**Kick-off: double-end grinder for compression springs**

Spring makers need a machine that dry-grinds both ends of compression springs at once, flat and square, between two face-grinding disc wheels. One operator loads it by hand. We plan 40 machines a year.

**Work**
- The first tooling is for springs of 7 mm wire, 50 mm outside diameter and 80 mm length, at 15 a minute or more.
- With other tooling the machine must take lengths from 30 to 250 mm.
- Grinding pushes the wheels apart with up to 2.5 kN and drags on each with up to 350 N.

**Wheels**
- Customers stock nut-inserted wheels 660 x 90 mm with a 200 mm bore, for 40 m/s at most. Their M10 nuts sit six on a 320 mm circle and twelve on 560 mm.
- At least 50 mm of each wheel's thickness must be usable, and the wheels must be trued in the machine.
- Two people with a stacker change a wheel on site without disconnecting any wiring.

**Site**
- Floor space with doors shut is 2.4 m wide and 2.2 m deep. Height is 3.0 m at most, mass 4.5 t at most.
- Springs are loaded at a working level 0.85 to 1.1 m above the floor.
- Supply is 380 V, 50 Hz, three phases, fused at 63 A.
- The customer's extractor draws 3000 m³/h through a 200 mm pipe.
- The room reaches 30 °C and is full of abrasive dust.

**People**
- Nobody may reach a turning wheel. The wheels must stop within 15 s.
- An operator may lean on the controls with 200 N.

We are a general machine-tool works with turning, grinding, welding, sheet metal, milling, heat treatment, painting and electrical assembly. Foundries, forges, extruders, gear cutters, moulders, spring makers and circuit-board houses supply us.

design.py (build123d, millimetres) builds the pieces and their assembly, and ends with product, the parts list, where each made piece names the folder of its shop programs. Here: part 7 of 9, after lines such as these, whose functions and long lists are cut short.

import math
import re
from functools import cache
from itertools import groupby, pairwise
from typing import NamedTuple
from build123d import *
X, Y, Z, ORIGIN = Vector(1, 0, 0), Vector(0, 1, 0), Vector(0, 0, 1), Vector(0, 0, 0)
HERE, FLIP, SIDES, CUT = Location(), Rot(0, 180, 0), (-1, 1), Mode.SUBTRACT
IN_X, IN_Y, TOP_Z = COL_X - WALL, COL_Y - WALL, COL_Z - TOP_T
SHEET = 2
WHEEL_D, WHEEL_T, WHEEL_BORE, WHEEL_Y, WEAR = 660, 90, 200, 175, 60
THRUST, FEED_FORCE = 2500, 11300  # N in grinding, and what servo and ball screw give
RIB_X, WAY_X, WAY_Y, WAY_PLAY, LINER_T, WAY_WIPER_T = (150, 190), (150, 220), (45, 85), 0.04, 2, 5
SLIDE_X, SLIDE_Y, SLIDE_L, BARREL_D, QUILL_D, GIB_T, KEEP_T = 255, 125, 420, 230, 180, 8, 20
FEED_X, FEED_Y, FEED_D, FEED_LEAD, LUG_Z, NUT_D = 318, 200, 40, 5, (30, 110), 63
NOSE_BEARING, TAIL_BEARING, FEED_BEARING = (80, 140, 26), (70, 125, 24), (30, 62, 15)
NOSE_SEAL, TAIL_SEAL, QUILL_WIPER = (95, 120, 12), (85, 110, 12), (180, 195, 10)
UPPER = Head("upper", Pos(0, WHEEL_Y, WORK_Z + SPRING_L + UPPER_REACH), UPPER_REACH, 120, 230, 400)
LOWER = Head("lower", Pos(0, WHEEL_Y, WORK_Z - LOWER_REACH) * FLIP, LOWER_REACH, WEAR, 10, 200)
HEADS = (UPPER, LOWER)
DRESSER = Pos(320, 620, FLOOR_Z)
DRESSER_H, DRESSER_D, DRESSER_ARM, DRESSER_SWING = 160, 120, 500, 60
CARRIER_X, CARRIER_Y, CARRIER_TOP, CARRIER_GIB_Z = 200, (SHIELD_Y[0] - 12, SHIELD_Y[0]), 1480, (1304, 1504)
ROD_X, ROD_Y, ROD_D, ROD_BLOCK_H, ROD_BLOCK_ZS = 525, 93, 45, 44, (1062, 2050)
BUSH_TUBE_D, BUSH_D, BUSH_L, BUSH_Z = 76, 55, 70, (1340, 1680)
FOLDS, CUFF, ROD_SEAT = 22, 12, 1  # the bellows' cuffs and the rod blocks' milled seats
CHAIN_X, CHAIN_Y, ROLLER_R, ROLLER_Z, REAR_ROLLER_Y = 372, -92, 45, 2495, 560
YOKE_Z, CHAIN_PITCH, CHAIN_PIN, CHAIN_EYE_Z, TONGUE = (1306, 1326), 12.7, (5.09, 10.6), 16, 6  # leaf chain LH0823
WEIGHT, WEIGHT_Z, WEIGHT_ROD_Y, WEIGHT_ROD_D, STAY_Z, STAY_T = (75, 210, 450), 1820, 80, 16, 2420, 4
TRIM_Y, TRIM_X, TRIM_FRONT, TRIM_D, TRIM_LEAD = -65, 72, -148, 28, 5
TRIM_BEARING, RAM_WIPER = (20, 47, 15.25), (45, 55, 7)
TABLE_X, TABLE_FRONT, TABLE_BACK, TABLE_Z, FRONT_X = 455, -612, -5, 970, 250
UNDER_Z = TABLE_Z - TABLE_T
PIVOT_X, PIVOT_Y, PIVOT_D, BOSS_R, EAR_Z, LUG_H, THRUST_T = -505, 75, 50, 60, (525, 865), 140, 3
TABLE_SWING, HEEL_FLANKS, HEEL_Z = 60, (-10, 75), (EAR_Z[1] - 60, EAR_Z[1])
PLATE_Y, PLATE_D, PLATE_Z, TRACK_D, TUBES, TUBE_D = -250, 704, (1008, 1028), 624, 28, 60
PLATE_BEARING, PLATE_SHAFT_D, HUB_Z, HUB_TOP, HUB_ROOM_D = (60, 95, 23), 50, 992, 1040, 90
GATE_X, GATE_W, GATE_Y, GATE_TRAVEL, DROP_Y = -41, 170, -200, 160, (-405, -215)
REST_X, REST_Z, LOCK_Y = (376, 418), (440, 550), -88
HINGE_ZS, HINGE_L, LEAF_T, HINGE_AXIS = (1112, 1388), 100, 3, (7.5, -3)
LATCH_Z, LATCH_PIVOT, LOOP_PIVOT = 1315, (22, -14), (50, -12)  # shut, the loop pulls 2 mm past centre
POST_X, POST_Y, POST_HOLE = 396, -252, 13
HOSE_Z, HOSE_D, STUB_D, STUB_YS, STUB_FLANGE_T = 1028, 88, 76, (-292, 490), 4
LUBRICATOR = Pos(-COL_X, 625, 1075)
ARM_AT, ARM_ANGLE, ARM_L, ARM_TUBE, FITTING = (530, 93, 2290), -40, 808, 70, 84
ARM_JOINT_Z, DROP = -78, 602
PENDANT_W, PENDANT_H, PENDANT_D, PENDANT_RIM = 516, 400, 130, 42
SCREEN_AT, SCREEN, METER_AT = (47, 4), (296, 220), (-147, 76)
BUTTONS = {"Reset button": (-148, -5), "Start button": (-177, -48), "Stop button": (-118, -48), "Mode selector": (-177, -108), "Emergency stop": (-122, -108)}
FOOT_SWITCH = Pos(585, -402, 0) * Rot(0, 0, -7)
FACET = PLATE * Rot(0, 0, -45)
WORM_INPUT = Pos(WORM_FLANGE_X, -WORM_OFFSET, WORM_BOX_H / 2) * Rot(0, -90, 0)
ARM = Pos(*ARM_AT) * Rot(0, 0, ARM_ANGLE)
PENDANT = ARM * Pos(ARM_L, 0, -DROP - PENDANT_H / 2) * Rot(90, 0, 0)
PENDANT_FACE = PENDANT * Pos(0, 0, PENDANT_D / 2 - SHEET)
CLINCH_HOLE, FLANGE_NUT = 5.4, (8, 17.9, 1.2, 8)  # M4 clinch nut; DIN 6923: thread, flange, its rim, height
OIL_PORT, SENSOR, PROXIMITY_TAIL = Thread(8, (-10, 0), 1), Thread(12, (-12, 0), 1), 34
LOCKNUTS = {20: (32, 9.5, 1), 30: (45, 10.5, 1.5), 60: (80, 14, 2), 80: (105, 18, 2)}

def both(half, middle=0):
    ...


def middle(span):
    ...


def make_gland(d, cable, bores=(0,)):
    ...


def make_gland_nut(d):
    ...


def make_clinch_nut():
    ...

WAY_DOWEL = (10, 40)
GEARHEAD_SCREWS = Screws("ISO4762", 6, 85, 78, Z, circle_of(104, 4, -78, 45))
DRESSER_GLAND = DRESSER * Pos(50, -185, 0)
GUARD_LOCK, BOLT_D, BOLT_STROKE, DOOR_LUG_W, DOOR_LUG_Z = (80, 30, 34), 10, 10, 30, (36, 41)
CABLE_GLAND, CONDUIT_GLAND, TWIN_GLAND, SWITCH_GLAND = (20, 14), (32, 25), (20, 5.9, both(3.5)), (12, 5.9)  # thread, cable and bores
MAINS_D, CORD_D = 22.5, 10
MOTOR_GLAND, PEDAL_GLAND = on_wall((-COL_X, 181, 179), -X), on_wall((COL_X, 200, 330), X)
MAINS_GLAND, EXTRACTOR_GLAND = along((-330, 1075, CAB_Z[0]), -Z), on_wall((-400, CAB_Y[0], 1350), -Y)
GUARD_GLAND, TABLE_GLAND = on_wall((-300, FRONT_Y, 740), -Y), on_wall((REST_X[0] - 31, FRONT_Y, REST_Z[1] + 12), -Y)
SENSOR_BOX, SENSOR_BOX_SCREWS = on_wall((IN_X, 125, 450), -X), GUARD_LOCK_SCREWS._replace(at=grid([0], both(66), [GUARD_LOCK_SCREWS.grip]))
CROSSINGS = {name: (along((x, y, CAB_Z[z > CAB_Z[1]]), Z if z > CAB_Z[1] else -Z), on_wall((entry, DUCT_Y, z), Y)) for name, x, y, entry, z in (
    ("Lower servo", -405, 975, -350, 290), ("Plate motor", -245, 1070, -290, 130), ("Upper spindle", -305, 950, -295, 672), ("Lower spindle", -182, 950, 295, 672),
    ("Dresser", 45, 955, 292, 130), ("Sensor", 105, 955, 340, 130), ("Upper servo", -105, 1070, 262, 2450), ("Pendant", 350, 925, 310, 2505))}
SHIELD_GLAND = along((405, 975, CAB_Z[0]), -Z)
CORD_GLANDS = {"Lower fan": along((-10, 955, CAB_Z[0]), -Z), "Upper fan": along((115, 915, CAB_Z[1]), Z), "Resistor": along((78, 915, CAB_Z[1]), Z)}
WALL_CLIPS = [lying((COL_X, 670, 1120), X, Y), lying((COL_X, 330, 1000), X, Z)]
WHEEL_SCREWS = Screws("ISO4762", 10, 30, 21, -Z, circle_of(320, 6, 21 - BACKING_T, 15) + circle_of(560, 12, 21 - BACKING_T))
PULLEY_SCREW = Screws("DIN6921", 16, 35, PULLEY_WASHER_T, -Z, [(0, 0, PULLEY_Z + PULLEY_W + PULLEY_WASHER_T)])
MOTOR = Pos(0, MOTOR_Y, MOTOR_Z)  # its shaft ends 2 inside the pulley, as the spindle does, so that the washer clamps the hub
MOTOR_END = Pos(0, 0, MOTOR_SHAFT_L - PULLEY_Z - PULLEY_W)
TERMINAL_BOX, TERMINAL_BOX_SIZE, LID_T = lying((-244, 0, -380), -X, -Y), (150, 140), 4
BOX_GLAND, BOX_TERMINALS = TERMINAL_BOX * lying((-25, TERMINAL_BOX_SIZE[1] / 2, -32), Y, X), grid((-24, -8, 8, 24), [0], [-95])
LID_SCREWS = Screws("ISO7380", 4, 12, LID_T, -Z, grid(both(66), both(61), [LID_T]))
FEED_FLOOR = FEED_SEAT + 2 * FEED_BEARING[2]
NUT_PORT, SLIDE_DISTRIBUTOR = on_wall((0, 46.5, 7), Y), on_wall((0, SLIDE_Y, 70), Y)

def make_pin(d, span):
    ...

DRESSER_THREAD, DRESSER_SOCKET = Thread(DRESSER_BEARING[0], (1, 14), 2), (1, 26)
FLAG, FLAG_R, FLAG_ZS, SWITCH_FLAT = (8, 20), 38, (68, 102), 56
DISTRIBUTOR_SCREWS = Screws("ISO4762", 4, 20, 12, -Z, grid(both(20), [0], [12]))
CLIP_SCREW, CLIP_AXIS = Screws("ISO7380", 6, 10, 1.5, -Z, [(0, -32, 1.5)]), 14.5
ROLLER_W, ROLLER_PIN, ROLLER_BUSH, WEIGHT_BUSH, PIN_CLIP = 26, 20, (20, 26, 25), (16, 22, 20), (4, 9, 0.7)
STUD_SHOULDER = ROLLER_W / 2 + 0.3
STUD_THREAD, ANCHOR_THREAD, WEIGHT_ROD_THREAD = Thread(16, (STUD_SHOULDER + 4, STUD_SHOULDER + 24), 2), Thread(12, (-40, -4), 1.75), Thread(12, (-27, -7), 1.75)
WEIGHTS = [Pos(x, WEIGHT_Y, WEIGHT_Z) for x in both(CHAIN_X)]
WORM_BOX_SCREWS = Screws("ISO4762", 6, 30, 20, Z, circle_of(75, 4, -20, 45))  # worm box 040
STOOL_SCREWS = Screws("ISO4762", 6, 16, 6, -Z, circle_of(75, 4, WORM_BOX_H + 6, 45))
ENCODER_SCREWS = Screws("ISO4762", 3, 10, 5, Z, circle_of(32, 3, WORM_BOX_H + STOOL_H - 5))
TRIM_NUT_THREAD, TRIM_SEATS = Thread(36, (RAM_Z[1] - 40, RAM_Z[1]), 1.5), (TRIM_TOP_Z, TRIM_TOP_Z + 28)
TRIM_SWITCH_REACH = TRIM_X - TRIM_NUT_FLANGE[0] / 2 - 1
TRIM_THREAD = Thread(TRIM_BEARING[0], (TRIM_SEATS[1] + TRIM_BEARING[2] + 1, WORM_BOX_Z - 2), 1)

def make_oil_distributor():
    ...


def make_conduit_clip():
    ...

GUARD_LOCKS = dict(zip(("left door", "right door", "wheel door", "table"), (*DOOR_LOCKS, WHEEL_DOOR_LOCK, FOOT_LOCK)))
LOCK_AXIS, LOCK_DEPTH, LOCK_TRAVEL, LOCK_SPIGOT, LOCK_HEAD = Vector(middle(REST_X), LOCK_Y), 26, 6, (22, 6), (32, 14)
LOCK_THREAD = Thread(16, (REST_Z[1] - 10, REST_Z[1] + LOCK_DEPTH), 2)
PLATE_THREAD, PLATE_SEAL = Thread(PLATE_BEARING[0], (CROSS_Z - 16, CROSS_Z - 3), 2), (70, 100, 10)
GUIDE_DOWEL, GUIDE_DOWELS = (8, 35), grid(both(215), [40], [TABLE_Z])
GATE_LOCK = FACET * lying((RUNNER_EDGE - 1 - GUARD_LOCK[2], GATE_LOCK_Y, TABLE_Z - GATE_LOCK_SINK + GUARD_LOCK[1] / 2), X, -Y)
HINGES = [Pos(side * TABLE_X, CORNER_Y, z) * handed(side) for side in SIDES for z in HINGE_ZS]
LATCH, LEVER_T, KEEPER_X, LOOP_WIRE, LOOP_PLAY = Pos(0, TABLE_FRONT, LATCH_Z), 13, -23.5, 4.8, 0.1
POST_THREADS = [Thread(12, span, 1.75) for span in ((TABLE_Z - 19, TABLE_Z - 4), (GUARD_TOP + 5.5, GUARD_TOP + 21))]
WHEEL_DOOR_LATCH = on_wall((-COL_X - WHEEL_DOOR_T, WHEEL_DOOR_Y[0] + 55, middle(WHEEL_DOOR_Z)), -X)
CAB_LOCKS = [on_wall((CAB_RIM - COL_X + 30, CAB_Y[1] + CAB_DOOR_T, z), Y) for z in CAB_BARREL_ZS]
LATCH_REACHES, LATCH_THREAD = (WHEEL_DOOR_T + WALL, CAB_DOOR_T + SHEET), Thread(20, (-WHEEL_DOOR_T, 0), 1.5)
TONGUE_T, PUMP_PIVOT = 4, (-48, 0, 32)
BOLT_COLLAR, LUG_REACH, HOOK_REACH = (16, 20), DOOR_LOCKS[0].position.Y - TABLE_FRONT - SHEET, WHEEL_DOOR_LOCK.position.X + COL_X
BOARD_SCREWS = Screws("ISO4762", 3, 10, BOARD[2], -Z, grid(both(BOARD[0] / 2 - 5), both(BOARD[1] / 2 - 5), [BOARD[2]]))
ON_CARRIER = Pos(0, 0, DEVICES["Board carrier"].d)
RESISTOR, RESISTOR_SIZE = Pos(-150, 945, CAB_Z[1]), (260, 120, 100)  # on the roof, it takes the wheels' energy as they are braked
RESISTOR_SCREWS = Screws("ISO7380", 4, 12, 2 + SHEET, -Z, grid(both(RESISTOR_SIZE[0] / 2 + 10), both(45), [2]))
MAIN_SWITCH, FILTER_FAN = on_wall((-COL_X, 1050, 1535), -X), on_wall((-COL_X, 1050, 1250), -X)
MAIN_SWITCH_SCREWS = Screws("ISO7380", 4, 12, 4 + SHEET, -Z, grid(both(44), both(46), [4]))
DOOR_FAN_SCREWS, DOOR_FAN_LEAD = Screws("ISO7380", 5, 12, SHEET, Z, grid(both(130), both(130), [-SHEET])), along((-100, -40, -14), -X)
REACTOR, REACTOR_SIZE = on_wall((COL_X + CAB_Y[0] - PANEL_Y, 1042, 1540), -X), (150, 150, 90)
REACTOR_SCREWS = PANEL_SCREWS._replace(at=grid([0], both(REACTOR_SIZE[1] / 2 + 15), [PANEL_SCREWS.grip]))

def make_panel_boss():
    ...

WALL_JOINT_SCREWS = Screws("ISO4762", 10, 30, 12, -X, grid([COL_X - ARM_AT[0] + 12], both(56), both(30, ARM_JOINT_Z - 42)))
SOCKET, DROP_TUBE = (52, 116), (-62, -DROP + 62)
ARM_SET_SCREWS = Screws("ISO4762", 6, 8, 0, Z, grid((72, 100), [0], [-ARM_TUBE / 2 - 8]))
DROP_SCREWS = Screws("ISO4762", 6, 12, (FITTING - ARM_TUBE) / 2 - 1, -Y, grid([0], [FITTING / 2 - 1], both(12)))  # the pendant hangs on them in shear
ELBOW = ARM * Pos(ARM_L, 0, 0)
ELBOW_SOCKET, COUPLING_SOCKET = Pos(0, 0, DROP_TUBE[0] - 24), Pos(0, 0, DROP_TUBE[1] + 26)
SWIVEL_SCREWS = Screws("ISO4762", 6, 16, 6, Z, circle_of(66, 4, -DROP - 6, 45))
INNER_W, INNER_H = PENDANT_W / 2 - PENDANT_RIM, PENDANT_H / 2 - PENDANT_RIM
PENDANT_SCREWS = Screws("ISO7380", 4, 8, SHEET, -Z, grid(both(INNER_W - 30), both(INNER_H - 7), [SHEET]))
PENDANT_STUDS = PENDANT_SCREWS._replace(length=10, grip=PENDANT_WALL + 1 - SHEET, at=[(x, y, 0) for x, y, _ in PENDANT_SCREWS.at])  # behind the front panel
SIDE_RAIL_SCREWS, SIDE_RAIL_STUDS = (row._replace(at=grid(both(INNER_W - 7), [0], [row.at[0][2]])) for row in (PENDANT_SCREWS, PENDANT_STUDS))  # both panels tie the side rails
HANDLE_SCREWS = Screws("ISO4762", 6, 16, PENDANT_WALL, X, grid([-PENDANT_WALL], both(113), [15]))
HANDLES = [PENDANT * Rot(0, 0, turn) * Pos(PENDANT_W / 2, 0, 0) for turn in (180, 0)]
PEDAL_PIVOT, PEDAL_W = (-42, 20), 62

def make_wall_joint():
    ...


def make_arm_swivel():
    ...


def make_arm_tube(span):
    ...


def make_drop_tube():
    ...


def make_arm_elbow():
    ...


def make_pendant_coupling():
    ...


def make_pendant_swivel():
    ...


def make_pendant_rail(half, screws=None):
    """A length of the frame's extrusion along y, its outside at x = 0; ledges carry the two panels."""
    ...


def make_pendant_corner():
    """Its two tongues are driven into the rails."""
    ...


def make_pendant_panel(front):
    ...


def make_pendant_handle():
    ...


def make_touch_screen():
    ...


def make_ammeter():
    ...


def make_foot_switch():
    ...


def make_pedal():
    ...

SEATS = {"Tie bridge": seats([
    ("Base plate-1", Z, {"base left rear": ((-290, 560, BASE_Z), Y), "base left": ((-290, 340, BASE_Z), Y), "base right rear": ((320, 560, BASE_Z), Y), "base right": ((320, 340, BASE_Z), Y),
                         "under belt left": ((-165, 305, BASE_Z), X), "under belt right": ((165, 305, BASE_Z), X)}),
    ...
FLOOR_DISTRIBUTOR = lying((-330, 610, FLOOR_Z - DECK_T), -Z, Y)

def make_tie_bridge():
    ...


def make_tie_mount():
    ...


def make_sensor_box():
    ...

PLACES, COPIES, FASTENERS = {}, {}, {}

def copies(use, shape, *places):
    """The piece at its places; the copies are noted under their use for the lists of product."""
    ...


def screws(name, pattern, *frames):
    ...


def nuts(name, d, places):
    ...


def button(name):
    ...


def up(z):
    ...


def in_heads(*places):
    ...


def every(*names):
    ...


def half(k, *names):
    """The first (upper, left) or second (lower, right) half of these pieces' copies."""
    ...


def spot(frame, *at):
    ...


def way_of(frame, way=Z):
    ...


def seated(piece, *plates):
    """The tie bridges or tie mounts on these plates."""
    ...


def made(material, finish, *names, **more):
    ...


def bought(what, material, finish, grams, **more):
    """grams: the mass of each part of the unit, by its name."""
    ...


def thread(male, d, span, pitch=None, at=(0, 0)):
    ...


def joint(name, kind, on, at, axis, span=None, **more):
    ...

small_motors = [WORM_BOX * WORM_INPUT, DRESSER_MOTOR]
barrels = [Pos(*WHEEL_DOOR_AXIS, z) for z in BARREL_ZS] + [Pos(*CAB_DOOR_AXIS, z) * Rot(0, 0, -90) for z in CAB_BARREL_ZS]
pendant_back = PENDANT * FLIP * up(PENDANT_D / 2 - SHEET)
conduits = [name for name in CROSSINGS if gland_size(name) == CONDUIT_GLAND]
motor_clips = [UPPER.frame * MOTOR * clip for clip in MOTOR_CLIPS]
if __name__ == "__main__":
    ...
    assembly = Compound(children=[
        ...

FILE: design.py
        *copies("Reactor boss", make_panel_boss(), *REACTOR_SCREWS.nuts(REACTOR)),  # Panel boss
        *screws("Reactor screw", REACTOR_SCREWS, REACTOR),  # Mounting panel screw
        *copies("Clinch nut", make_clinch_nut(), *MAIN_SWITCH_SCREWS.nuts(MAIN_SWITCH)),  # Clinch nut
        *screws("Resistor screw", RESISTOR_SCREWS, RESISTOR),  # Device screw
        *copies("Resistor nut", make_clinch_nut(), *RESISTOR_SCREWS.nuts(RESISTOR)),  # Clinch nut

        *copies("Cable gland", make_gland(*CABLE_GLAND), MOTOR_GLAND),  # Cable gland
        *copies("Plate motor gland", make_gland(*CABLE_GLAND), *CROSSINGS["Plate motor"]),  # Cable gland
        *copies("Pedal gland", make_gland(CABLE_GLAND[0], CORD_D), PEDAL_GLAND),  # Cord gland
        *copies("Extractor gland", make_gland(CABLE_GLAND[0], CORD_D), EXTRACTOR_GLAND),  # Cord gland
        *[gland for name, place in CORD_GLANDS.items() for gland in copies(f"{name} gland", make_gland(CABLE_GLAND[0], CORD_D), place)],  # Cord gland
        *[gland for name in conduits for gland in copies(f"{name} gland", make_gland(*CONDUIT_GLAND), *CROSSINGS[name])],  # Conduit gland
        *copies("Shield gland", make_gland(*CONDUIT_GLAND), SHIELD_GLAND),  # Conduit gland
        *copies("Box gland", make_gland(*CONDUIT_GLAND), *in_heads(MOTOR * BOX_GLAND)),  # Conduit gland
        *copies("Mains gland", make_gland(CONDUIT_GLAND[0], MAINS_D), MAINS_GLAND),  # Mains gland
        *copies("Twin gland", make_gland(*TWIN_GLAND), DRESSER_GLAND, GUARD_GLAND),  # Twin gland
        *copies("Switch gland", make_gland(*SWITCH_GLAND), TABLE_GLAND),  # Switch gland
        *copies("Gland nut", make_gland_nut(CONDUIT_GLAND[0]), *[gland * up(-SHEET) * FLIP for gland in (*[CROSSINGS[name][0] for name in conduits], SHIELD_GLAND, MAINS_GLAND)]),  # Gland nut
        *copies("Small gland nut", make_gland_nut(CABLE_GLAND[0]), *[gland * up(-SHEET) * FLIP for gland in (CROSSINGS["Plate motor"][0], *CORD_GLANDS.values(), EXTRACTOR_GLAND)]),  # Small gland nut
        *copies("Wall clip", make_conduit_clip(), *WALL_CLIPS),  # Conduit clip
        *screws("Wall clip screw", CLIP_SCREW, *WALL_CLIPS),  # Clip screw
        *copies("Motor clip", make_conduit_clip(), *motor_clips),  # Conduit clip
        *screws("Motor clip screw", CLIP_SCREW, *motor_clips),  # Clip screw
        *copies("Tie bridge", make_tie_bridge(), *[frame for _, frame in SEATS["Tie bridge"].values()]),  # Tie bridge
        *copies("Tie mount", make_tie_mount(), *[frame for _, frame in SEATS["Tie mount"].values()]),  # Tie mount
        *copies("Sensor box", make_sensor_box(), SENSOR_BOX),  # Sensor box
        *screws("Sensor box screw", SENSOR_BOX_SCREWS, SENSOR_BOX),  # Guard lock screw
        *copies("Floor distributor", make_oil_distributor(), FLOOR_DISTRIBUTOR),  # Oil distributor
        *screws("Floor distributor screw", DISTRIBUTOR_SCREWS, FLOOR_DISTRIBUTOR),  # Distributor screw

        *copies("Arm wall joint", make_wall_joint(), Pos(*ARM_AT)),  # Arm wall joint
        *screws("Wall joint screw", WALL_JOINT_SCREWS, Pos(*ARM_AT)),  # Wheel screw
        *copies("Arm swivel", make_arm_swivel(), ARM),  # Arm swivel
        *copies("Arm tube", make_arm_tube((SOCKET[0], ARM_L - SOCKET[0])), ARM * Rot(0, 90, 0)),  # Arm tube
        *copies("Arm elbow", make_arm_elbow(), ELBOW),  # Arm elbow
        *copies("Drop tube", make_drop_tube(), ELBOW),  # Drop tube
        *copies("Pendant coupling", make_pendant_coupling(), ELBOW),  # Pendant coupling
        *screws("Tube screw", ARM_SET_SCREWS, ARM, ELBOW * Rot(0, 0, 180)),  # Tube screw
        *screws("Drop tube screw", DROP_SCREWS, ELBOW * ELBOW_SOCKET, ELBOW * COUPLING_SOCKET),  # Drop tube screw
        *copies("Pendant swivel", make_pendant_swivel(), ELBOW),  # Pendant swivel
        *screws("Swivel screw", SWIVEL_SCREWS, ELBOW),  # Wiper screw
        *copies("Pendant top", make_pendant_rail(INNER_W, SWIVEL_SCREWS), PENDANT * Rot(0, 0, 90) * Pos(PENDANT_H / 2, 0, 0)),  # Pendant top
        *copies("Pendant bottom", make_pendant_rail(INNER_W), PENDANT * Rot(0, 0, -90) * Pos(PENDANT_H / 2, 0, 0)),  # Pendant bottom
        *copies("Pendant side", make_pendant_rail(INNER_H), *HANDLES),  # Pendant side
        *copies("Pendant corner", make_pendant_corner(), *[PENDANT * Pos(u * INNER_W, v * INNER_H, 0) * Rot(0, 0, 90 * k) for k, (u, v) in enumerate(((1, 1), (-1, 1), (-1, -1), (1, -1)))]),  # Pendant corner
        *copies("Pendant front", make_pendant_panel(True), PENDANT_FACE),  # Pendant front
        *copies("Pendant back", make_pendant_panel(False), pendant_back),  # Pendant back
        *screws("Pendant screw", PENDANT_SCREWS, pendant_back),  # Pendant screw
        *copies("Pendant stud", make_pin(PENDANT_STUDS.d, (-PENDANT_STUDS.length, 0)), *PENDANT_STUDS.places(PENDANT_FACE)),  # Pendant stud
        *nuts("Pendant nut", PENDANT_STUDS.d, PENDANT_STUDS.nuts(PENDANT_FACE)),  # Latch nut
        *screws("Pendant screw", SIDE_RAIL_SCREWS, pendant_back),  # Pendant screw
        *copies("Pendant stud", make_pin(PENDANT_STUDS.d, (-PENDANT_STUDS.length, 0)), *SIDE_RAIL_STUDS.places(PENDANT_FACE)),  # Pendant stud
        *nuts("Side rail nut", PENDANT_STUDS.d, SIDE_RAIL_STUDS.nuts(PENDANT_FACE)),  # Latch nut
        *copies("Pendant handle", make_pendant_handle(), *HANDLES),  # Pendant handle
        *screws("Handle screw", HANDLE_SCREWS, *HANDLES),  # Wiper screw
        *copies("Touch screen", make_touch_screen(), PENDANT_FACE * Pos(*SCREEN_AT)),  # Touch screen
        *copies("Ammeter", make_ammeter(), PENDANT_FACE * Pos(*METER_AT)),  # Ammeter
        *button("Reset button"),  # Reset button
        *button("Start button"),  # Start button
        *button("Stop button"),  # Stop button
        *button("Mode selector"),  # Mode selector
        *button("Emergency stop"),  # Emergency stop
        *copies("Foot switch", make_foot_switch(), FOOT_SWITCH),  # Foot switch
        *copies("Pedal", make_pedal(), FOOT_SWITCH),  # Pedal
    ])

    # ------------------------------------------------------------ pieces

    S235, DC01, C45, ALLOY, IRON, BRONZE = "mild steel S235", "steel DC01", "steel C45", "alloy steel 42CrMo4", "cast iron GJL-300", "bronze CuSn12"
    GREY, WHITE, ORANGE, YELLOW, BLACK, IVORY = "#cfd0d4 paint", "#e2e2e4 paint", "#e2490f paint", "#e8b400 paint", "#2b2a2e paint", "#e6e4da paint"
    PLASTIC, RUBBER, ZINC = "black plastic", "black rubber", "zinc steel"

    def bearings(name, what, grams):
        return bought(what, "bearing steel 100Cr6", "steel", {f"{name} inner": 0.4 * grams, f"{name} outer": 0.6 * grams})

    def motor(name, what, finish, case, shaft):
        return bought(what, "aluminium A380", finish, {name: case}) | bought(what, C45, "steel", {f"{name} shaft": shaft})

    def locknut(name, d, grams):
        _, width, pitch = LOCKNUTS[d]
        return bought(f"bearing locknut KMFE{d // 5} with lock screw in its face", C45, "steel", {name: grams}, threads=[thread(False, d, (0, width), pitch)])

    def seal(name, kind, sizes, grams):
        return bought(f"{kind} {' x '.join(map(str, sizes))}", "rubber NBR", RUBBER, {name: grams})

    ball_screw, lead_screw, worm_box = "ball screw 40 x 5 with flange nut, ends machined", "lead screw Tr28 x 5 with bronze nut, ends machined", "worm gearbox 040, 30:1, with slip clutch set to 25 N m"
    spindle_motor, plate_motor = "induction motor IEC 160M B5, 11 kW, 1460 rpm, 380 V", "bevel gear motor 1.5 kW, 380 V, 35:1, flange 300, hollow shaft 50"
    encoder, wall_joint, coupling = "hollow-shaft encoder 24 V, clamp hub, bore 8", "support arm wall joint 70, with friction and stops", "support arm swivel coupling 70, with friction and stops"
    cam_latches = [f"quarter-turn latch with stops and detent, {kind}, tongue 46, grip {grip}" for kind, grip in zip(("T-handle", "snap-in, for double-bit key"), LATCH_REACHES)]
    guard_lock = "solenoid bolt guard lock 24 V 6 W, 1000 N, locked by its spring when it senses the lug, two safety contacts"

    pieces = {
        **made(S235, GREY, "Corner pad", "Middle pad", "Base plate", "Front plate", "Rear plate", "Top plate", "Chamber floor", "Upper way rib", "Lower way rib", "Feed shelf",
               "Front gusset", "Side gusset", "Rear gusset", "Front cover", "Front hatch", "Side cover", "Side hatch", "Low hatch", "Small hatch",
               "Chamber cover", "Lower rear cover", "Upper rear cover", "Slot filler",
               "Motor cover", "Left gland plate", "Right gland plate", "Upper gland plate", "Top hatch",
               "Motor plate", "Shield plate", "Guide carrier", "Ram lug", "Bush web", "Bush tube", "Hood wall", "Hood top", "Shoe ledge", "Sleeve pad", "Wheel door", "Outlet flange", "Panel boss"),
        **made(S235, GREY, "Left side plate", "Right side plate", "Chamber roof", "Cable tube", "Rod stay", "Tie bridge", "Recess filler", "Shield blade", "Wheel door hook",
               "Cleanout end", "Cleanout cover"),
        **made(S235, ORANGE, "Door lug"),
        **made(S235, ZINC, "Hinge nut strip"),
        **made(S235, GREY, "Roller spacer", threads=[thread(False, STUD_THREAD.d, (STUD_SHOULDER, IN_X - CHAIN_X))]),
        **made(S235, WHITE, "Chain yoke", threads=[thread(False, ANCHOR_THREAD.d, YOKE_Z)]),
        **made(S235, "blackened steel", "Wiper ring", "Gate runner"),
        **made("rubber NBR", RUBBER, "Front cover gasket", "Front hatch gasket", "Side cover gasket", "Side hatch gasket", "Low hatch gasket", "Small hatch gasket",
               "Chamber cover gasket", "Riser gasket", "Cleanout gasket"),
        **made("felt", "grey felt", "Wiper felt"),
        **made("PTFE slideway liner", "#3d7a72 plastic", "Way liner", "Side liner"),
        **made(S235, WHITE, "Table top", threads=[thread(False, 12, (UNDER_Z, TABLE_Z), at=(x, POST_Y)) for x in both(POST_X)]),
        **made(S235, WHITE, "Chain sleeve", "Pivot boss", "Table wall", "Ear plate", "Ear gusset", "Stub flange", "Guard stub", "Column stub", "Trim housing"),
        **made(S235, WHITE, "Apron", inside=YELLOW),
        **made(S235, YELLOW, "Cross wall", "Trough wall", "Trough floor", "Trough wing", "Table rib", "Chute cheek", "Chute floor", "Plate housing"),
        **made(S235, BLACK, "Chain cover", "Chain cover cap", "Roller bracket", "Cabinet strap", "Pivot lug", "Table rest", "Trim top", "Ram guide"),
        **made(S235, BLACK, "Table foot", threads=[thread(False, LOCK_THREAD.d, (REST_Z[1], REST_Z[1] + LOCK_DEPTH + LOCK_THREAD.pitch), at=(middle(REST_X), LOCK_Y))]),
        **made(S235, BLACK, "Counterweight", threads=[thread(False, ANCHOR_THREAD.d, (WEIGHT[2], WEIGHT[2] - 29))]),
        **made(S235, "#45464a paint", "Gearbox adapter"),
        **made(S235, IVORY, "Arm tube", "Drop tube"),
        **made(DC01, ORANGE, "Left guard side", "Right guard side", "Left door", "Right door", "Door roof", "Guard lid", "Guard roof", "Roof collar"),
        **made(DC01, GREY, "Canopy top", "Canopy skirt"),
        **made(DC01, GREY, "Shield wiper", "Dust hood", "Dust hood end", "Riser front", "Riser back", "Left riser side", "Right riser side", "Outlet pipe", "Cabinet shell", "Cabinet floor", "Cabinet roof", "Cabinet door"),
        **made("galvanised steel DX51D", ZINC, "Mounting panel"),
        **made("brass C360", "brass", "Earth bar"),
        **made("FR4", "green plastic", "Interface board"),
        **made("brass C260", "#9a9683 paint", "Nameplate"),
        **made(IRON, GREY, "Head slide", "Upper spindle housing", "Lower spindle housing", "Feed housing", "Dresser housing", "Spindle pulley", "Motor pulley"),
        **made(IRON, "cast iron", "Keep plate"),
        **made(C45, "steel", "Upper way", "Lower way", "Spindle spacer", "Motor spacer", "Backing plate", "Roller pin", "Pivot pin", "Loading plate"),
        **made(ALLOY, "steel", "Carrier tube"),
        **made(C45, "blackened steel", "Nose cap", "Tail cap", "Pulley washer", "Bearing retainer", "Dresser arm", "Dresser washer", "Chain roller", "Shield arm", "Shield arm cap",
               "Plate hub", "Hub washer"),
        **made(C45, ZINC, "Rod block", "Rod cap"),
        **made(C45, ZINC, "Weight rod", threads=[thread(True, *WEIGHT_ROD_THREAD)]),
        **made(C45, "blackened steel", "Trim ram", threads=[thread(False, *TRIM_NUT_THREAD)]),
        **made(C45, "steel", "Dresser shaft", threads=[thread(True, *DRESSER_THREAD)]),
        **made(C45, "steel", "Plate shaft", threads=[thread(True, *PLATE_THREAD)]),
        **made(C45, "blackened steel", "Roller stud", threads=[thread(True, *STUD_THREAD)]),
        **made(C45, "blackened steel", "Chain anchor", threads=[thread(True, *ANCHOR_THREAD)]),
        **made(C45, "blackened steel", "Lock screw", threads=[thread(True, *LOCK_THREAD)]),
        **made(C45, ZINC, "Guard post", threads=[thread(True, *end) for end in POST_THREADS]),
        **made("stainless steel 303", "stainless steel", "Guard knob", threads=[thread(False, 12, (0, 20))]),
        **made(ALLOY, "steel", "Upper spindle", threads=[thread(True, *UPPER.thread)]),
        **made(ALLOY, "steel", "Lower spindle", threads=[thread(True, *LOWER.thread)]),
        **made("hardened shaft steel", "steel", "Shield rod"),
        **made("wear steel 450 HB", "steel", "Lower guide", "Gate", "Guide shoe"),
        **made(BRONZE, "bronze", "Gib", "Carrier gib", "Shield bush", "Pivot bush", "Pivot washer", "Drive block"),
        **made("PC", "#2f4a50 clear", "Lower pane", "Left upper pane", "Right upper pane"),
        **made("aluminium 6061-T6", "#45464a paint", "Encoder stool"),
        **made("aluminium 6063-T6", "aluminium", "Pendant top", "Pendant bottom", "Pendant side"),
        **made("stainless steel 304", "stainless steel", "Pendant front", "Pendant back"),

        **{name: {"bought": what, "finish": "blackened steel" if what.startswith(("ISO4762", "ISO4026")) else ZINC} for name, (what, _) in FASTENERS.items()},
        **bearings("Nose bearing", "angular contact ball bearing 7216, 80 x 140 x 26", 1450),
        **bearings("Feed bearing", "screw support ball bearing 30 x 62 x 15", 220),
        **bearings("Trim bearing", "tapered roller bearing 30204", 120),
        **bearings("Plate bearing", "tapered roller bearing 32012", 590),
        **bearings("Tail bearing", "sealed deep groove ball bearing 6214-2RS, greased for life, 70 x 125 x 24", 1100),
        "Clinch nut": {"bought": "CLINCH M4"}, "Chain pin clip": {"bought": f"DIN6799 {PIN_CLIP[0]}"},
        **bought("hexagon nut with plain flange, DIN 6923 M8", "bolt steel 23MnB4", ZINC, {"Pane nut": 7}, threads=[thread(False, FLANGE_NUT[0], (0, FLANGE_NUT[3]))]),
        **{name: {"bought": f"ISO2338 {d}x{length}"} for name, (d, length) in (("Way dowel", WAY_DOWEL), ("Dresser flag", FLAG), ("Guide dowel", GUIDE_DOWEL))},
        **seal("Nose seal", "shaft seal DIN 3760", NOSE_SEAL, 70), **seal("Tail seal", "shaft seal DIN 3760", TAIL_SEAL, 62),
        **seal("Housing wiper", "metal-cased wiper seal", QUILL_WIPER, 95), **seal("Ram wiper", "metal-cased wiper seal", RAM_WIPER, 14),
        **seal("Plate seal", "shaft seal DIN 3760", PLATE_SEAL, 55),
        **bought("grease nipple DIN 71412 A M8 x 1", S235, ZINC, {"Grease nipple": 4}, threads=[thread(True, OIL_PORT.d, (0, -5.5), OIL_PORT.pitch)]),
        **bought("hardened washer DIN 6340, 13 x 35 x 5", C45, "blackened steel", {"Slot washer": 32}),
        **bought("way wiper 70 x 40, rubber lips on a steel carrier", "rubber NBR", RUBBER, {"Way wiper": 26}),
        **bought("metering oil elbow M8 x 1 for tube 4", "brass CW617N", "brass", {"Oil elbow": 17}, threads=[thread(True, OIL_PORT.d, (0, -7), OIL_PORT.pitch)]),
        **bought("inductive proximity sensor M12 x 1 x 16 with shoulder, 24 V, range 4", "brass CW617N", "nickel", {"Dresser switch": 30}, threads=[thread(True, SENSOR.d, (FLAG_R + 2 - SWITCH_FLAT, 0), SENSOR.pitch)]),
        **bought("inductive proximity sensor M12 x 1 x 42 with shoulder, 24 V, range 4 on all metals", "brass CW617N", "nickel", {"Trim switch": 42}, threads=[thread(True, SENSOR.d, (-TRIM_SWITCH_REACH, 0), SENSOR.pitch)]),
        **bought("oiled bush ISO 2795 20 x 26 x 25", "sintered bronze", "bronze", {"Roller bush": 36}),
        **bought("oiled bush ISO 2795 16 x 22 x 20", "sintered bronze", "bronze", {"Weight bush": 24}),
        **bought("end link of leaf chain LH0823", C45, "blackened steel", {"Chain end link": 13}),
        **bought("connecting pin of leaf chain LH0823, 5.09, hardened", ALLOY, "steel", {"Chain pin": 2.6}),
        **bought("self-locking screw with serrated flange, DIN 6921 M16 x 35, 10.9", "bolt steel 23MnB4", ZINC, {"Pulley screw": 105},
                 threads=[thread(True, PULLEY_SCREW.d, (0, -PULLEY_SCREW.length))]),
        **bought("cable gland M20 x 1.5", "brass CW617N", "nickel", {"Cable gland": 60}, threads=[thread(True, CABLE_GLAND[0], (0, -10), 1.5)]),
        **bought("cable gland M20 x 1.5, reducing seal", "brass CW617N", "nickel", {"Cord gland": 62}, threads=[thread(True, CABLE_GLAND[0], (0, -10), 1.5)]),
        **bought("conduit gland M32 x 1.5", "PA6", PLASTIC, {"Conduit gland": 22}, threads=[thread(True, CONDUIT_GLAND[0], (0, -10), 1.5)]),
        **bought("cable gland M32 x 1.5, for 18 to 25", "PA6", PLASTIC, {"Mains gland": 26}, threads=[thread(True, CONDUIT_GLAND[0], (0, -10), 1.5)]),
        **bought("gland locknut M32 x 1.5", "PA6", PLASTIC, {"Gland nut": 3}, threads=[thread(False, CONDUIT_GLAND[0], (0, 6), 1.5)]),
        **bought("gland locknut M20 x 1.5", "brass CW617N", "nickel", {"Small gland nut": 14}, threads=[thread(False, CABLE_GLAND[0], (0, 6), 1.5)]),
        **bought("cable gland M20 x 1.5, seal for two leads", "brass CW617N", "nickel", {"Twin gland": 65}, threads=[thread(True, TWIN_GLAND[0], (0, -10), 1.5)]),
        **bought("cable gland M12 x 1.5", "brass CW617N", "nickel", {"Switch gland": 25}, threads=[thread(True, SWITCH_GLAND[0], (0, -10), 1.5)]),
        **bought("self-adhesive cable tie mount 20 x 20", "PA6", "light grey plastic", {"Tie mount": 1}),
        **bought("distribution box for safety switches in series, 8 ports M12, with master cable", "PA6", "dark grey plastic", {"Sensor box": 220}),
        **locknut("Spindle locknut", NOSE_BEARING[0], 450), **locknut("Feed locknut", FEED_BEARING[0], 66),
        **locknut("Trim locknut", TRIM_BEARING[0], 30), **locknut("Plate locknut", PLATE_BEARING[0], 225),
        **bought("parallel key DIN 6885 A 18 x 11 x 63", C45, "steel", {"Spindle key": 92}),
        **bought("parallel key DIN 6885 A 14 x 9 x 100", C45, "steel", {"Gearbox key": 96}),
        **bought("parallel key DIN 6885 A 14 x 9 x 40", C45, "steel", {"Hub key": 37}),
        **bought("parallel key DIN 6885 A 6 x 6 x 70", C45, "steel", {"Trim key": 19}),
        **bought("high-tensile eye bolt M16, grade 8", ALLOY, ZINC, {"Lifting eye": 280}, threads=[thread(True, 16, (0, -24))]),
        **bought("buffer 30 x 10 with M8 stud", "rubber PU", "black rubber", {"Head buffer": 20}, threads=[thread(True, 8, (0, -10))]),
        **bought("nut-inserted disc wheel 660 x 90 x 200, alumina 20 grit, resin bond, 40 m/s", "alumina", "#8b4a2f paint", {"Grinding wheel": 66000}, threads=WHEEL_SCREWS.threads()),
        **bought("banded V-belt 3 x SPA 1307", "rubber CR", "black rubber", {"Belt": 620}),
        **bought(spindle_motor, "cast iron", "#6d7076 paint", {"Spindle motor": 112400},
                 threads=LID_SCREWS.threads(TERMINAL_BOX) + [{"male": False, "d": CONDUIT_GLAND[0], "pitch": 1.5, "from": spot(BOX_GLAND), "to": spot(BOX_GLAND, 0, 0, -12)}]),
        **bought(spindle_motor, "cast iron", "#6d7076 paint", {"Terminal box lid": 600}),
        **bought(spindle_motor, C45, "steel", {"Spindle motor shaft": 2100}, threads=PULLEY_SCREW.threads(MOTOR_END)),
        **bought(ball_screw, C45, "steel", {"Upper ball screw": 5500, "Lower ball screw": 3100}, threads=[thread(True, FEED_BEARING[0], (FEED_FLOOR + 1, FEED_FLOOR + 14), 1.5)]),
        **bought(ball_screw, "bearing steel 100Cr6", "steel", {"Ball nut": 1500}, threads=[thread(False, *OIL_PORT) | {"from": spot(NUT_PORT), "to": spot(NUT_PORT, 0, 0, OIL_PORT.span[0])}]),
        **bought("clamp coupling 55 x 70, bores 22, 60 N m", "aluminium 7075-T6", "aluminium", {"Feed coupling": 380}),
        **motor("Feed servo", "servo motor 130 frame, 1.5 kW, 10 N m, 1500 rpm, brake 12 N m, absolute encoder", BLACK, 10700, 290),
        **motor("Trim gearmotor", "reversible gear motor 90 W, 220 V, 15:1, 90 rpm", "#2f3440 paint", 4600, 95),
        **motor("Dresser gearmotor", "speed-controlled gear motor 90 W, 220 V, 90 to 1400 rpm, 1800:1, torque limit 30 N m", "#2f3440 paint", 5300, 95),
        **bought("double-ended dressing diamond, shank 12", C45, "steel", {"Dressing diamond": 55}),
        **bought(f"rod bellows 70 x 46, {FOLDS} folds, 85 to 530 long, with clamp bands 45 and 55", "rubber CR", "#23263a rubber", {"Upper bellows": 160, "Lower bellows": 160}, flexible=True),
        **bought("oil distributor, 5 ports for tube 4, with blanking plugs", "brass CW617N", "nickel", {"Oil distributor": 110}),
        **bought("P-clip 25", "stainless steel 304", ZINC, {"Conduit clip": 20}),
        **bought(lead_screw, C45, "steel", {"Trim screw": 1400}, threads=[thread(True, *TRIM_THREAD)]),
        **bought(lead_screw, BRONZE, "bronze", {"Trim nut": 490}, threads=[thread(True, *TRIM_NUT_THREAD)]),
        **bought(worm_box, "aluminium A380", "aluminium", {"Worm box": 1600}, threads=WORM_BOX_SCREWS.threads() + STOOL_SCREWS.threads() + GEARHEAD_SCREWS.threads(WORM_INPUT)),
        **bought(worm_box, C45, "steel", {"Worm box output": 620, "Worm box input": 250}),
        **bought(encoder, "aluminium A380", "#45464a paint", {"Trim encoder": 130}, threads=ENCODER_SCREWS.threads()),
        **bought(encoder, "stainless steel 303", "steel", {"Trim encoder hub": 20}),
        **bought("gooseneck machine lamp LED 24 V 6 W", "aluminium A380", "#38353a paint", {"Work lamp": 700}),
        **bought(plate_motor, "cast iron", "#6d7076 paint", {"Plate gearmotor": 77000}),
        **bought(plate_motor, C45, "steel", {"Plate gearmotor output": 2500}),
        **bought("compression spring 7 x 50 x 80, to be ground", "spring steel", "steel", {"Workpiece": 185}, prop=True),
        **bought("butt hinge 100 x 80", S235, ZINC, {"Hinge side leaf": 140, "Hinge door leaf": 100}),
        **bought("toggle latch with loop and safety catch, 160 kg", S235, ZINC, {"Latch base": 30, "Latch lever": 90, "Latch loop": 30}),
        **bought("keeper of the toggle latch", S235, ZINC, {"Latch keeper": 22}),
        **bought(guard_lock, "zinc", BLACK, {"Guard lock": 320}),
        **bought(guard_lock, "stainless steel 303", "steel", {"Guard lock bolt": 19}),
        **bought("air hose on a spring wire spiral, bore 76", "PVC", "#1558c8 plastic", {"Air hose": 600}, flexible=True, tube=HOSE_D),
        **bought("weld-on barrel hinge 18 x 120", S235, WHITE, {"Barrel hinge pin": 140, "Barrel hinge socket": 100}),
        **bought(cam_latches[0], "zinc", PLASTIC, {"Wheel door handle": 130}, threads=[thread(True, 8, both(8, -LATCH_REACHES[0] - 8))]),
        **bought(cam_latches[0], "zinc", PLASTIC, {"Wheel door latch housing": 25}, threads=[thread(True, *LATCH_THREAD)]),
        **bought(cam_latches[1], "PA6-GF30", PLASTIC, {"Cabinet lock housing": 6}),
        **bought(cam_latches[1], "zinc", "nickel", {"Cabinet lock insert": 35}, threads=[thread(True, 8, both(8, -LATCH_REACHES[1] - 8))]),
        **bought(cam_latches[0], S235, ZINC, {"Wheel door tongue": 55}),
        **bought(cam_latches[1], S235, ZINC, {"Cabinet door tongue": 50}),
        **bought("hand oil pump 0.5 l, 15 bar, two outlets, spring return", "aluminium A380", "aluminium", {"Lubricator": 1100}),
        **bought("hand oil pump 0.5 l, 15 bar, two outlets, spring return", "aluminium A380", "#45464a paint", {"Lubricator lever": 35}),
        **bought("DIN rail 35 x 7.5", "galvanised steel DX51D", ZINC, {"DIN rail": 140}),
        **bought("motor circuit breaker 380 V, electronic trip 8 to 32 A, with screw clamp terminals", "PA6 V0", "light grey plastic", {"Motor breaker": 400}),
        **bought("power supply 24 V 5 A", "PC V0", "light grey plastic", {"Power supply": 600}),
        **bought("safety relay 24 V, two channels, four contacts", "PA6 V0", "yellow plastic", {"Safety relay": 330}),
        **bought("PLC 24 V, 12 inputs, 16 outputs, fieldbus and Ethernet", "PC V0", "dark grey plastic", {"Controller": 450}),
        **bought("reversing relay 220 V 6 A, coil 24 V", "PA6 V0", "dark grey plastic", {"Reversing relay": 130}),
        **bought("terminal blocks 16 mm2, neutral and earth", "PA6 V0", "blue plastic", {"Mains terminals": 80}),
        **bought("row of 13 terminal blocks 2.5 mm2, 800 V", "PA6 V0", "grey plastic", {"Roof terminals": 65}),
        **bought("row of 60 terminal blocks 2.5 mm2, with plug-in bridges", "PA6 V0", "grey plastic", {"Signal terminals": 480}),
        **bought("end clamp for DIN rail", "PA6 V0", "grey plastic", {"End clamp": 10}),
        **bought("fuse holder with cartridge 10 x 38, 4 A", "PA6 V0", "white plastic", {"Fuse holder": 65}),
        **bought("current transformer 30 to 1 A, wound primary", "PA6 V0", "dark grey plastic", {"Current transformer": 250}),
        **bought("reversing speed controller 220 V 90 W, inputs 24 V", "PC V0", "dark grey plastic", {"Speed controller": 200}),
        **bought("motor run capacitor 6 uF 450 V, for DIN rail", "PA6 V0", PLASTIC, {"Run capacitor": 70}),
        **bought("three-phase comb busbar 63 A with feed terminal, pitch 45", "PA6 V0", "light grey plastic", {"Comb busbar": 110}),
        **bought("circuit board carrier 160 x 90 for DIN rail", "PA6 V0", "green plastic", {"Board carrier": 95}, threads=BOARD_SCREWS.threads(ON_CARRIER)),
        **bought("slotted wiring duct 40 x 60", "PVC", "grey plastic", {"Cross duct": 110, "Side duct": 105}),
        **bought("cover for wiring duct 40", "PVC", "grey plastic", {"Cross duct cover": 38, "Side duct cover": 40}),
        **bought("earthing weld stud M6 x 16 with flange", "stainless steel 304", "steel", {"Earth stud": 5}, threads=[thread(True, 6, (2, 16))]),
        **bought("weld stud M4 x 10, ISO 13918", "stainless steel 304", "steel", {"Pendant stud": 1}, threads=[thread(True, PENDANT_STUDS.d, (0, -PENDANT_STUDS.length))]),
        **bought("self-adhesive sponge rubber seal 12 x 18", "rubber EPDM", RUBBER, {"Door seal": 150}),
        **bought("servo amplifier 380 V 1.5 kW, two-channel safe stop 1", "PC V0", "dark grey plastic", {"Servo amplifier": 2000}),
        **bought("frequency inverter 380 V 1.5 kW, two-channel safe torque off and safely limited speed", "PC V0", "dark grey plastic", {"Inverter": 1800}),
        **bought("frequency inverter 380 V 11 kW, brake chopper, two-channel safe stop 1, safe standstill contact", "PC V0", "dark grey plastic", {"Spindle inverter": 3900}),
        **bought("twin brake resistor 2 x 60 ohm, 600 W each, with a thermal switch on each, in a perforated housing", "galvanised steel DX51D", ZINC, {"Brake resistor": 3600}),
        **bought("lockable main switch 380 V 63 A", "PA6 V0", "light grey plastic", {"Main switch": 420, "Main switch handle": 40}),
        **bought("filter fan 220 V 22 W, 120 m3/h", "ABS V0", "light grey plastic", {"Filter fan": 700}),
        **bought("filter fan 180, 220 V 50 W, 300 m3/h, with M12 power socket", "aluminium A380", GREY, {"Column fan": 2100}),
        **bought("weld-on bow handle 12 x 200", S235, GREY, {"Cover handle": 250}),
        **bought("self-adhesive EPDM sponge strip 20 x 6", "foam", RUBBER, {"Deck seal": 15}),
        **bought("louvred outlet filter for a 292 cutout", "ABS V0", "light grey plastic", {"Outlet filter": 700}),
        **bought("surface-mounted filter fan 300, 220 V 70 W, 550 m3/h free, 440 through both mats", "ABS V0", "light grey plastic", {"Door fan": 3400}, threads=DOOR_FAN_SCREWS.threads()),
        **bought("three-phase line reactor 380 V 63 A, 0.33 mH", "electrical steel M400-50A", "dark grey paint", {"Line reactor": 8500}),
        **bought("three-pole contactor 380 V 32 A, coil 24 V 2.4 W with suppressor", "PA6 V0", "dark grey plastic", {"Line contactor": 530}),
        **bought(wall_joint, "aluminium A380", IVORY, {"Arm wall joint": 1700}),
        **bought(wall_joint, "aluminium A380", IVORY, {"Arm swivel": 1600}, threads=ARM_SET_SCREWS.threads()),
        **bought("support arm elbow 70", "aluminium A380", IVORY, {"Arm elbow": 1400}, threads=ARM_SET_SCREWS.threads(Rot(0, 0, 180))),
        **bought(coupling, "aluminium A380", IVORY, {"Pendant coupling": 800}),
        **bought(coupling, "aluminium A380", IVORY, {"Pendant swivel": 270}, threads=SWIVEL_SCREWS.threads()),
        **bought("corner piece for enclosure profile", "PA6-GF30", PLASTIC, {"Pendant corner": 180}),
        **bought("bar handle 284", "aluminium 6063-T6", "aluminium", {"Pendant handle": 260}, threads=HANDLE_SCREWS.threads()),
        **bought("touch screen 10 inch, 24 V 7 W", "PC-ABS", "#3d3d46 plastic", {"Touch screen": 1100}),
        **bought("panel ammeter 0 to 30 A", "PC", "#9db0c8 plastic", {"Ammeter": 200}),
        **bought("push button 22 mm, blue", "PA6", "#1f7fb0 plastic", {"Reset button": 45}),
        **bought("push button 22 mm, green", "PA6", "#1f8a66 plastic", {"Start button": 45}),
        **bought("push button 22 mm, red", "PA6", "#c82840 plastic", {"Stop button": 45}),
        **bought("selector switch 22 mm", "PA6", PLASTIC, {"Mode selector": 50}),
        **bought("emergency stop button 22 mm, head 40", "PA6", "#d8241f plastic", {"Emergency stop": 70}),
        **bought("enabling foot switch with hood, 24 V, two channels, spring return", "aluminium A380", "#8d8a8c paint", {"Foot switch": 450, "Pedal": 150}),
    }

    # ------------------------------------------------------------ bodies and joints

    bodies, joints, drives, couples, stops = {"frame": []}, [], [], [], []
    for k, head in enumerate(HEADS):
        n, title = head.name, head.name.title()
        bodies[f"{n} feed"] = every(f"{title} spindle housing") + half(
            k, "Head slide", "Keep plate", "Keep plate screw", "Gib", "Gib screw", "Spindle housing screw", "Nose bearing outer", "Tail bearing outer", "Nose cap", "Nose cap screw",
            "Tail cap", "Tail cap screw", "Belt", "Spindle motor", "Motor screw", "Motor plate", "Slot washer", "Motor plate screw", "Ball nut", "Nut flange screw", "Way liner", "Side liner", "Way wiper",
            "Way wiper screw", "Head oil distributor", "Head distributor screw", "Way oil elbow", "Feed oil elbow", "Gib nut", "Nose seal", "Tail seal", "Belt jack screw", "Belt jack nut",
            "Terminal box lid", "Lid screw", "Box gland", "Spindle nipple")
        bodies[f"{n} spindle"] = [f"{title} spindle-1", f"Pulley washer-{2 * k + 1}", f"Pulley screw-{2 * k + 1}"] + half(
            k, "Nose bearing inner", "Spindle locknut", "Tail bearing inner", "Spindle spacer", "Backing plate", "Backing plate screw", "Grinding wheel", "Wheel screw", "Spindle key", "Spindle pulley")
        bodies[f"{n} motor"] = [f"Pulley washer-{2 * k + 2}", f"Pulley screw-{2 * k + 2}"] + half(k, "Spindle motor shaft", "Motor spacer", "Motor pulley")
        bodies[f"{n} screw"] = every(f"{title} ball screw") + half(k, "Feed bearing inner", "Feed locknut", "Feed coupling", "Feed servo shaft")
        joints += [joint(f"{n} feed", "slide", "frame", spot(head.frame, 0, middle(WAY_Y), SLIDE_L / 2), Z, (-head.advance, head.retreat) if head is UPPER else (-head.retreat, head.advance)),
                   joint(f"{n} spindle", "hinge", f"{n} feed", spot(head.frame), Z), joint(f"{n} motor", "hinge", f"{n} feed", spot(head.frame * MOTOR), Z),
                   joint(f"{n} screw", "hinge", "frame", spot(head.feed), Z)]
        drives += [{"joint": f"{n} feed", "by": half(k, "Feed servo", "Feed servo shaft"), "rated": FEED_FORCE, "peak": 28000, "speed": 60, "brake": True},
                   {"joint": f"{n} spindle", "by": half(k, "Spindle motor", "Spindle motor shaft"), "rated": 97, "peak": 210, "speed": 6250, "brake": False}]
        couples += [{"follows": f"{n} screw", "drive": f"{n} feed", "ratio": -360 / FEED_LEAD, "between": [f"{title} ball screw-1", f"Ball nut-{k + 1}"], "unit": True},
                    {"follows": f"{n} motor", "drive": f"{n} spindle", "between": half(k, "Motor pulley", "Spindle pulley"), "belt": f"Belt-{k + 1}"}]
        toward = 1 if k else -1
        stops += [{"joint": f"{n} feed", "at": toward * head.advance, "between": [f"Head slide-{k + 1}", f"Head buffer-{2 * k + 1}"]},
                  {"joint": f"{n} feed", "at": -toward * head.retreat, "between": [f"Head slide-{k + 1}", f"Way stop screw-{2 * k + 1}"]}]
    chain_end = ("Chain anchor", "Anchor nut", "Chain end link", "Chain pin", "Chain pin clip")
    bodies["upper feed"] += every("Shield arm", "Shield arm cap", "Arm cap screw", "Drive block", "Shield screw", "Motor clip", "Motor clip screw") + seated("Tie mount", "Head slide-1")
    bodies["shield"] = half(1, *chain_end) + every(
        "Shield plate", "Shield blade", "Gearhead screw", "Bush web", "Bush tube", "Shield bush", "Carrier gib", "Carrier gib screw", "Shield wiper", "Wiper screw",
        "Oil distributor", "Distributor screw", "Conduit clip", "Clip screw", "Chain sleeve", "Sleeve pad", "Sleeve screw", "Chain yoke", "Trim bearing outer", "Ram guide", "Ram guide screw",
        "Trim housing", "Trim housing screw", "Trim top", "Trim top screw", "Worm box", "Worm box screw", "Encoder stool", "Stool screw", "Trim encoder", "Encoder screw", "Trim gearmotor",
        "Work lamp", "Lamp screw", "Bush oil elbow", "Gib oil elbow", "Wiper felt", "Ram wiper", "Trim switch", "Canopy top", "Canopy skirt", "Canopy screw") + seated("Tie mount", "Shield plate-1")
    bodies |= {
        "guide trim": every("Guide carrier", "Ram lug", "Hood wall", "Hood top", "Shoe ledge", "Guide shoe", "Shoe screw", "Trim ram", "Ram screw", "Trim nut"),
        "trim screw": every("Trim screw", "Trim key", "Trim bearing inner", "Trim locknut", "Worm box output", "Trim encoder hub"),
        "trim motor": every("Trim gearmotor shaft", "Worm box input"),
        **{f"{n} weight": half(k, "Counterweight", "Weight bush") + [f"{name}-{k + 1}" for name in chain_end] for k, n in enumerate(("left", "right"))},
        **{f"chain roller {k + 1}": [roller, f"Roller bush-{k + 1}"] for k, roller in enumerate(every("Chain roller"))},
        "dresser": every("Dresser shaft", "Dresser bearing inner", "Dresser locknut", "Dresser key", "Dresser arm", "Dresser washer", "Dresser arm screw", "Dressing diamond", "Diamond screw",
                         "Dresser flag", "Dresser gearmotor shaft"),
        "table lock": every("Lock screw"),
        "table": every("Table top", "Apron", "Pivot boss", "Pivot bush", "Table wall", "Ear plate", "Ear gusset", "Cross wall", "Trough wall", "Trough floor", "Trough wing", "Table rib", "Chute cheek", "Chute floor",
                       "Plate housing", "Table foot", "Table foot screw", "Plate bearing outer", "Gearbox adapter", "Adapter screw", "Plate gearmotor", "Gearbox screw", "Lower guide", "Guide screw",
                       "Guide dowel", "Plate seal", "Grease nipple", "Guard roof", "Roof collar", "Gate lock", "Gate lock screw",
                       "Left guard side", "Right guard side", "Guard screw", "Guard post", "Guard lid", "Guard knob", "Hinge side leaf", "Side leaf screw", "Side nut strip", "Guard stub", "Stub nut")
        + seated("Tie bridge", "Table top-1", "Table wall-1") + seated("Tie mount", "Plate gearmotor-1")
        + half(0, "Stub flange", "Stub screw", "Guard lock", "Guard lock screw"),
        **{f"{n} bolt": [bolt] for n, bolt in zip(GUARD_LOCKS, every("Guard lock bolt"))},
        "loading plate": every("Plate shaft", "Plate bearing inner", "Plate locknut", "Plate gearmotor output", "Gearbox key", "Hub key", "Plate hub", "Hub washer", "Hub screw", "Loading plate",
                               "Loading plate screw", "Carrier tube", "Workpiece"),
        "gate": every("Gate", "Gate runner", "Runner screw", "Gate stop screw"), "gate bolt": every("Gate lock bolt"),
        **{f"{n} door": every(f"{n.title()} door", f"{n.title()} upper pane", part) + half(
            k, "Door roof", "Lower pane", "Pane screw", "Pane nut", "Hinge door leaf", "Door leaf screw", "Door nut strip", "Door lug", "Latch screw", "Latch nut")
           for k, (n, part) in enumerate((("left", "Latch keeper"), ("right", "Latch base")))},
        "latch lever": every("Latch lever"), "latch loop": every("Latch loop"),
        "wheel door": every("Wheel door", "Wheel door hook", "Wheel door latch housing") + half(0, "Barrel hinge socket"),
        "wheel door latch": every("Wheel door handle", "Wheel door tongue") + ["Tongue nut-1"],
        "cabinet door": every("Cabinet door", "Door seal", "Cabinet lock housing", "Door fan", "Door fan screw", "Outlet filter") + half(1, "Barrel hinge socket")
        + ["Earth stud-2", every("Earth nut")[1]] + seated("Tie mount", "Cabinet door-1"),
        **{f"cabinet lock {k + 1}": half(k, "Cabinet lock insert", "Cabinet door tongue") + [f"Tongue nut-{k + 2}"] for k in (0, 1)},
        "main switch": every("Main switch handle"), "oil pump": every("Lubricator lever"),
        "pendant arm": every("Arm swivel", "Arm tube", "Arm elbow", "Drop tube", "Pendant coupling", "Tube screw", "Drop tube screw"),
        "pendant": every("Pendant swivel", "Swivel screw", "Pendant top", "Pendant bottom", "Pendant side", "Pendant corner", "Pendant front", "Pendant back", "Pendant screw", "Pendant handle",
                         "Pendant stud", "Pendant nut", "Side rail nut", "Handle screw", "Touch screen", "Ammeter", *BUTTONS) + seated("Tie mount", "Pendant top-1"),
        "pedal": every("Pedal"),
    }
    UNLATCHED, UNLOCKED, DOOR_OPEN = -90, -360 * LOCK_TRAVEL / LOCK_THREAD.pitch, 135
    locks = [list(pair) for pair in zip(every("Guard lock", "Gate lock"), every("Guard lock bolt", "Gate lock bolt"))]
    joints += [
        joint("shield", "slide", "frame", (0, ROD_Y, middle(BUSH_Z)), Z, (-UPPER.advance, UPPER.retreat)),
        joint("guide trim", "slide", "shield", (0, middle(CARRIER_Y), middle(CARRIER_GIB_Z)), Z, (0, WEAR)),
        joint("trim screw", "hinge", "shield", (0, TRIM_Y, TRIM_SEATS[1]), Z),
        joint("trim motor", "hinge", "shield", spot(small_motors[0]), X),
        *[joint(f"{n} weight", "slide", "frame", spot(weight), Z, (-UPPER.retreat, UPPER.advance)) for n, weight in zip(("left", "right"), WEIGHTS)],
        *[joint(f"chain roller {k + 1}", "hinge", "frame", spot(roller), X) for k, roller in enumerate(PLACES["Chain roller"])],
        joint("dresser", "hinge", "frame", spot(DRESSER), Z, (0, DRESSER_SWING)),
        joint("table lock", "screw", "table", (middle(REST_X), LOCK_Y, REST_Z[1]), Z, (-360 * LOCK_DEPTH / LOCK_THREAD.pitch, 0), pitch=LOCK_THREAD.pitch, comes_out=True),
        joint("table", "hinge", "frame", (PIVOT_X, PIVOT_Y, middle(EAR_Z)), -Z, (0, TABLE_SWING), after={"table lock": UNLOCKED, "table bolt": BOLT_STROKE}),
        *[joint(f"{n} bolt", "slide", "table" if k < 2 else "frame", spot(lock, 0, 0, BOLT_COLLAR[1]), -Z, (0, BOLT_STROKE), holds_by=locks[k]) for k, (n, lock) in enumerate(GUARD_LOCKS.items())],
        joint("loading plate", "hinge", "table", (0, PLATE_Y, UNDER_Z), Z),
        joint("gate", "slide", "table", spot(FACET, GATE_X, middle(DROP_Y), TABLE_Z), way_of(FACET, -Y), (0, GATE_TRAVEL), after={"gate bolt": BOLT_STROKE}),
        joint("gate bolt", "slide", "table", spot(GATE_LOCK, 0, 0, BOLT_COLLAR[1]), way_of(GATE_LOCK, -Z), (0, BOLT_STROKE), holds_by=locks[4]),
        joint("right door", "hinge", "table", spot(HINGES[2], *HINGE_AXIS, 0), Z, (0, DOOR_OPEN), after={"latch lever": UNLATCHED, "right door bolt": BOLT_STROKE}),
        joint("left door", "hinge", "table", spot(HINGES[0], *HINGE_AXIS, 0), -Z, (0, DOOR_OPEN),
              after={"latch lever": UNLATCHED, "left door bolt": BOLT_STROKE, "right door bolt": BOLT_STROKE, "right door": 60}),
        joint("latch lever", "hinge", "right door", spot(LATCH, *LATCH_PIVOT, 0), Z, (UNLATCHED, 0), holds_by=every("Latch base", "Latch lever")),
        joint("latch loop", "hinge", "latch lever", spot(LATCH, *LOOP_PIVOT, 0), Z, (0, 170)),
        joint("wheel door", "hinge", "frame", spot(barrels[0]), -Z, (0, 110), after={"wheel door latch": 90, "wheel door bolt": BOLT_STROKE}, lifts_off=True),
        joint("wheel door latch", "hinge", "wheel door", spot(WHEEL_DOOR_LATCH), -X, (0, 90), holds_by=every("Wheel door latch housing", "Wheel door handle")),
        joint("cabinet door", "hinge", "frame", spot(barrels[2]), -Z, (0, 213), after={"cabinet lock 1": 90, "cabinet lock 2": 90}, lifts_off=True),
        *[joint(f"cabinet lock {k + 1}", "hinge", "cabinet door", spot(lock), Y, (0, 90), holds_by=half(k, "Cabinet lock housing", "Cabinet lock insert")) for k, lock in enumerate(CAB_LOCKS)],
        joint("main switch", "hinge", "frame", spot(MAIN_SWITCH), X, (0, 90), holds_by=every("Main switch", "Main switch handle")),
        joint("oil pump", "hinge", "frame", spot(LUBRICATOR, PUMP_PIVOT[0], -21, PUMP_PIVOT[2]), -Y, (0, 90), holds_by=every("Lubricator", "Lubricator lever")),
        joint("pendant arm", "hinge", "frame", ARM_AT, Z, (-55 - ARM_ANGLE, 120), holds_by=every("Arm wall joint", "Arm swivel")),  # further forward it would leave the floor space
        joint("pendant", "hinge", "pendant arm", spot(ELBOW, 0, 0, -DROP), Z, (-150, 150), holds_by=every("Pendant coupling", "Pendant swivel")),
        joint("pedal", "hinge", "frame", spot(FOOT_SWITCH, 0, *PEDAL_PIVOT), way_of(FOOT_SWITCH, X), (0, 5), holds_by=every("Foot switch", "Pedal")),
    ]
    drives += [{"joint": "loading plate", "by": every("Plate gearmotor", "Plate gearmotor output"), "rated": 330, "peak": 500, "speed": 240, "brake": False},
               {"joint": "guide trim", "by": every("Trim gearmotor", "Trim gearmotor shaft"), "rated": 6000, "peak": 9000, "speed": 0.25, "brake": True},
               {"joint": "dresser", "by": every("Dresser gearmotor", "Dresser gearmotor shaft"), "rated": 20, "peak": 30, "speed": 4.6, "brake": False},
               *[{"joint": f"{n} bolt", "by": pair, "rated": 10, "peak": 15, "speed": 100, "brake": False} for n, pair in zip((*GUARD_LOCKS, "gate"), locks)]]
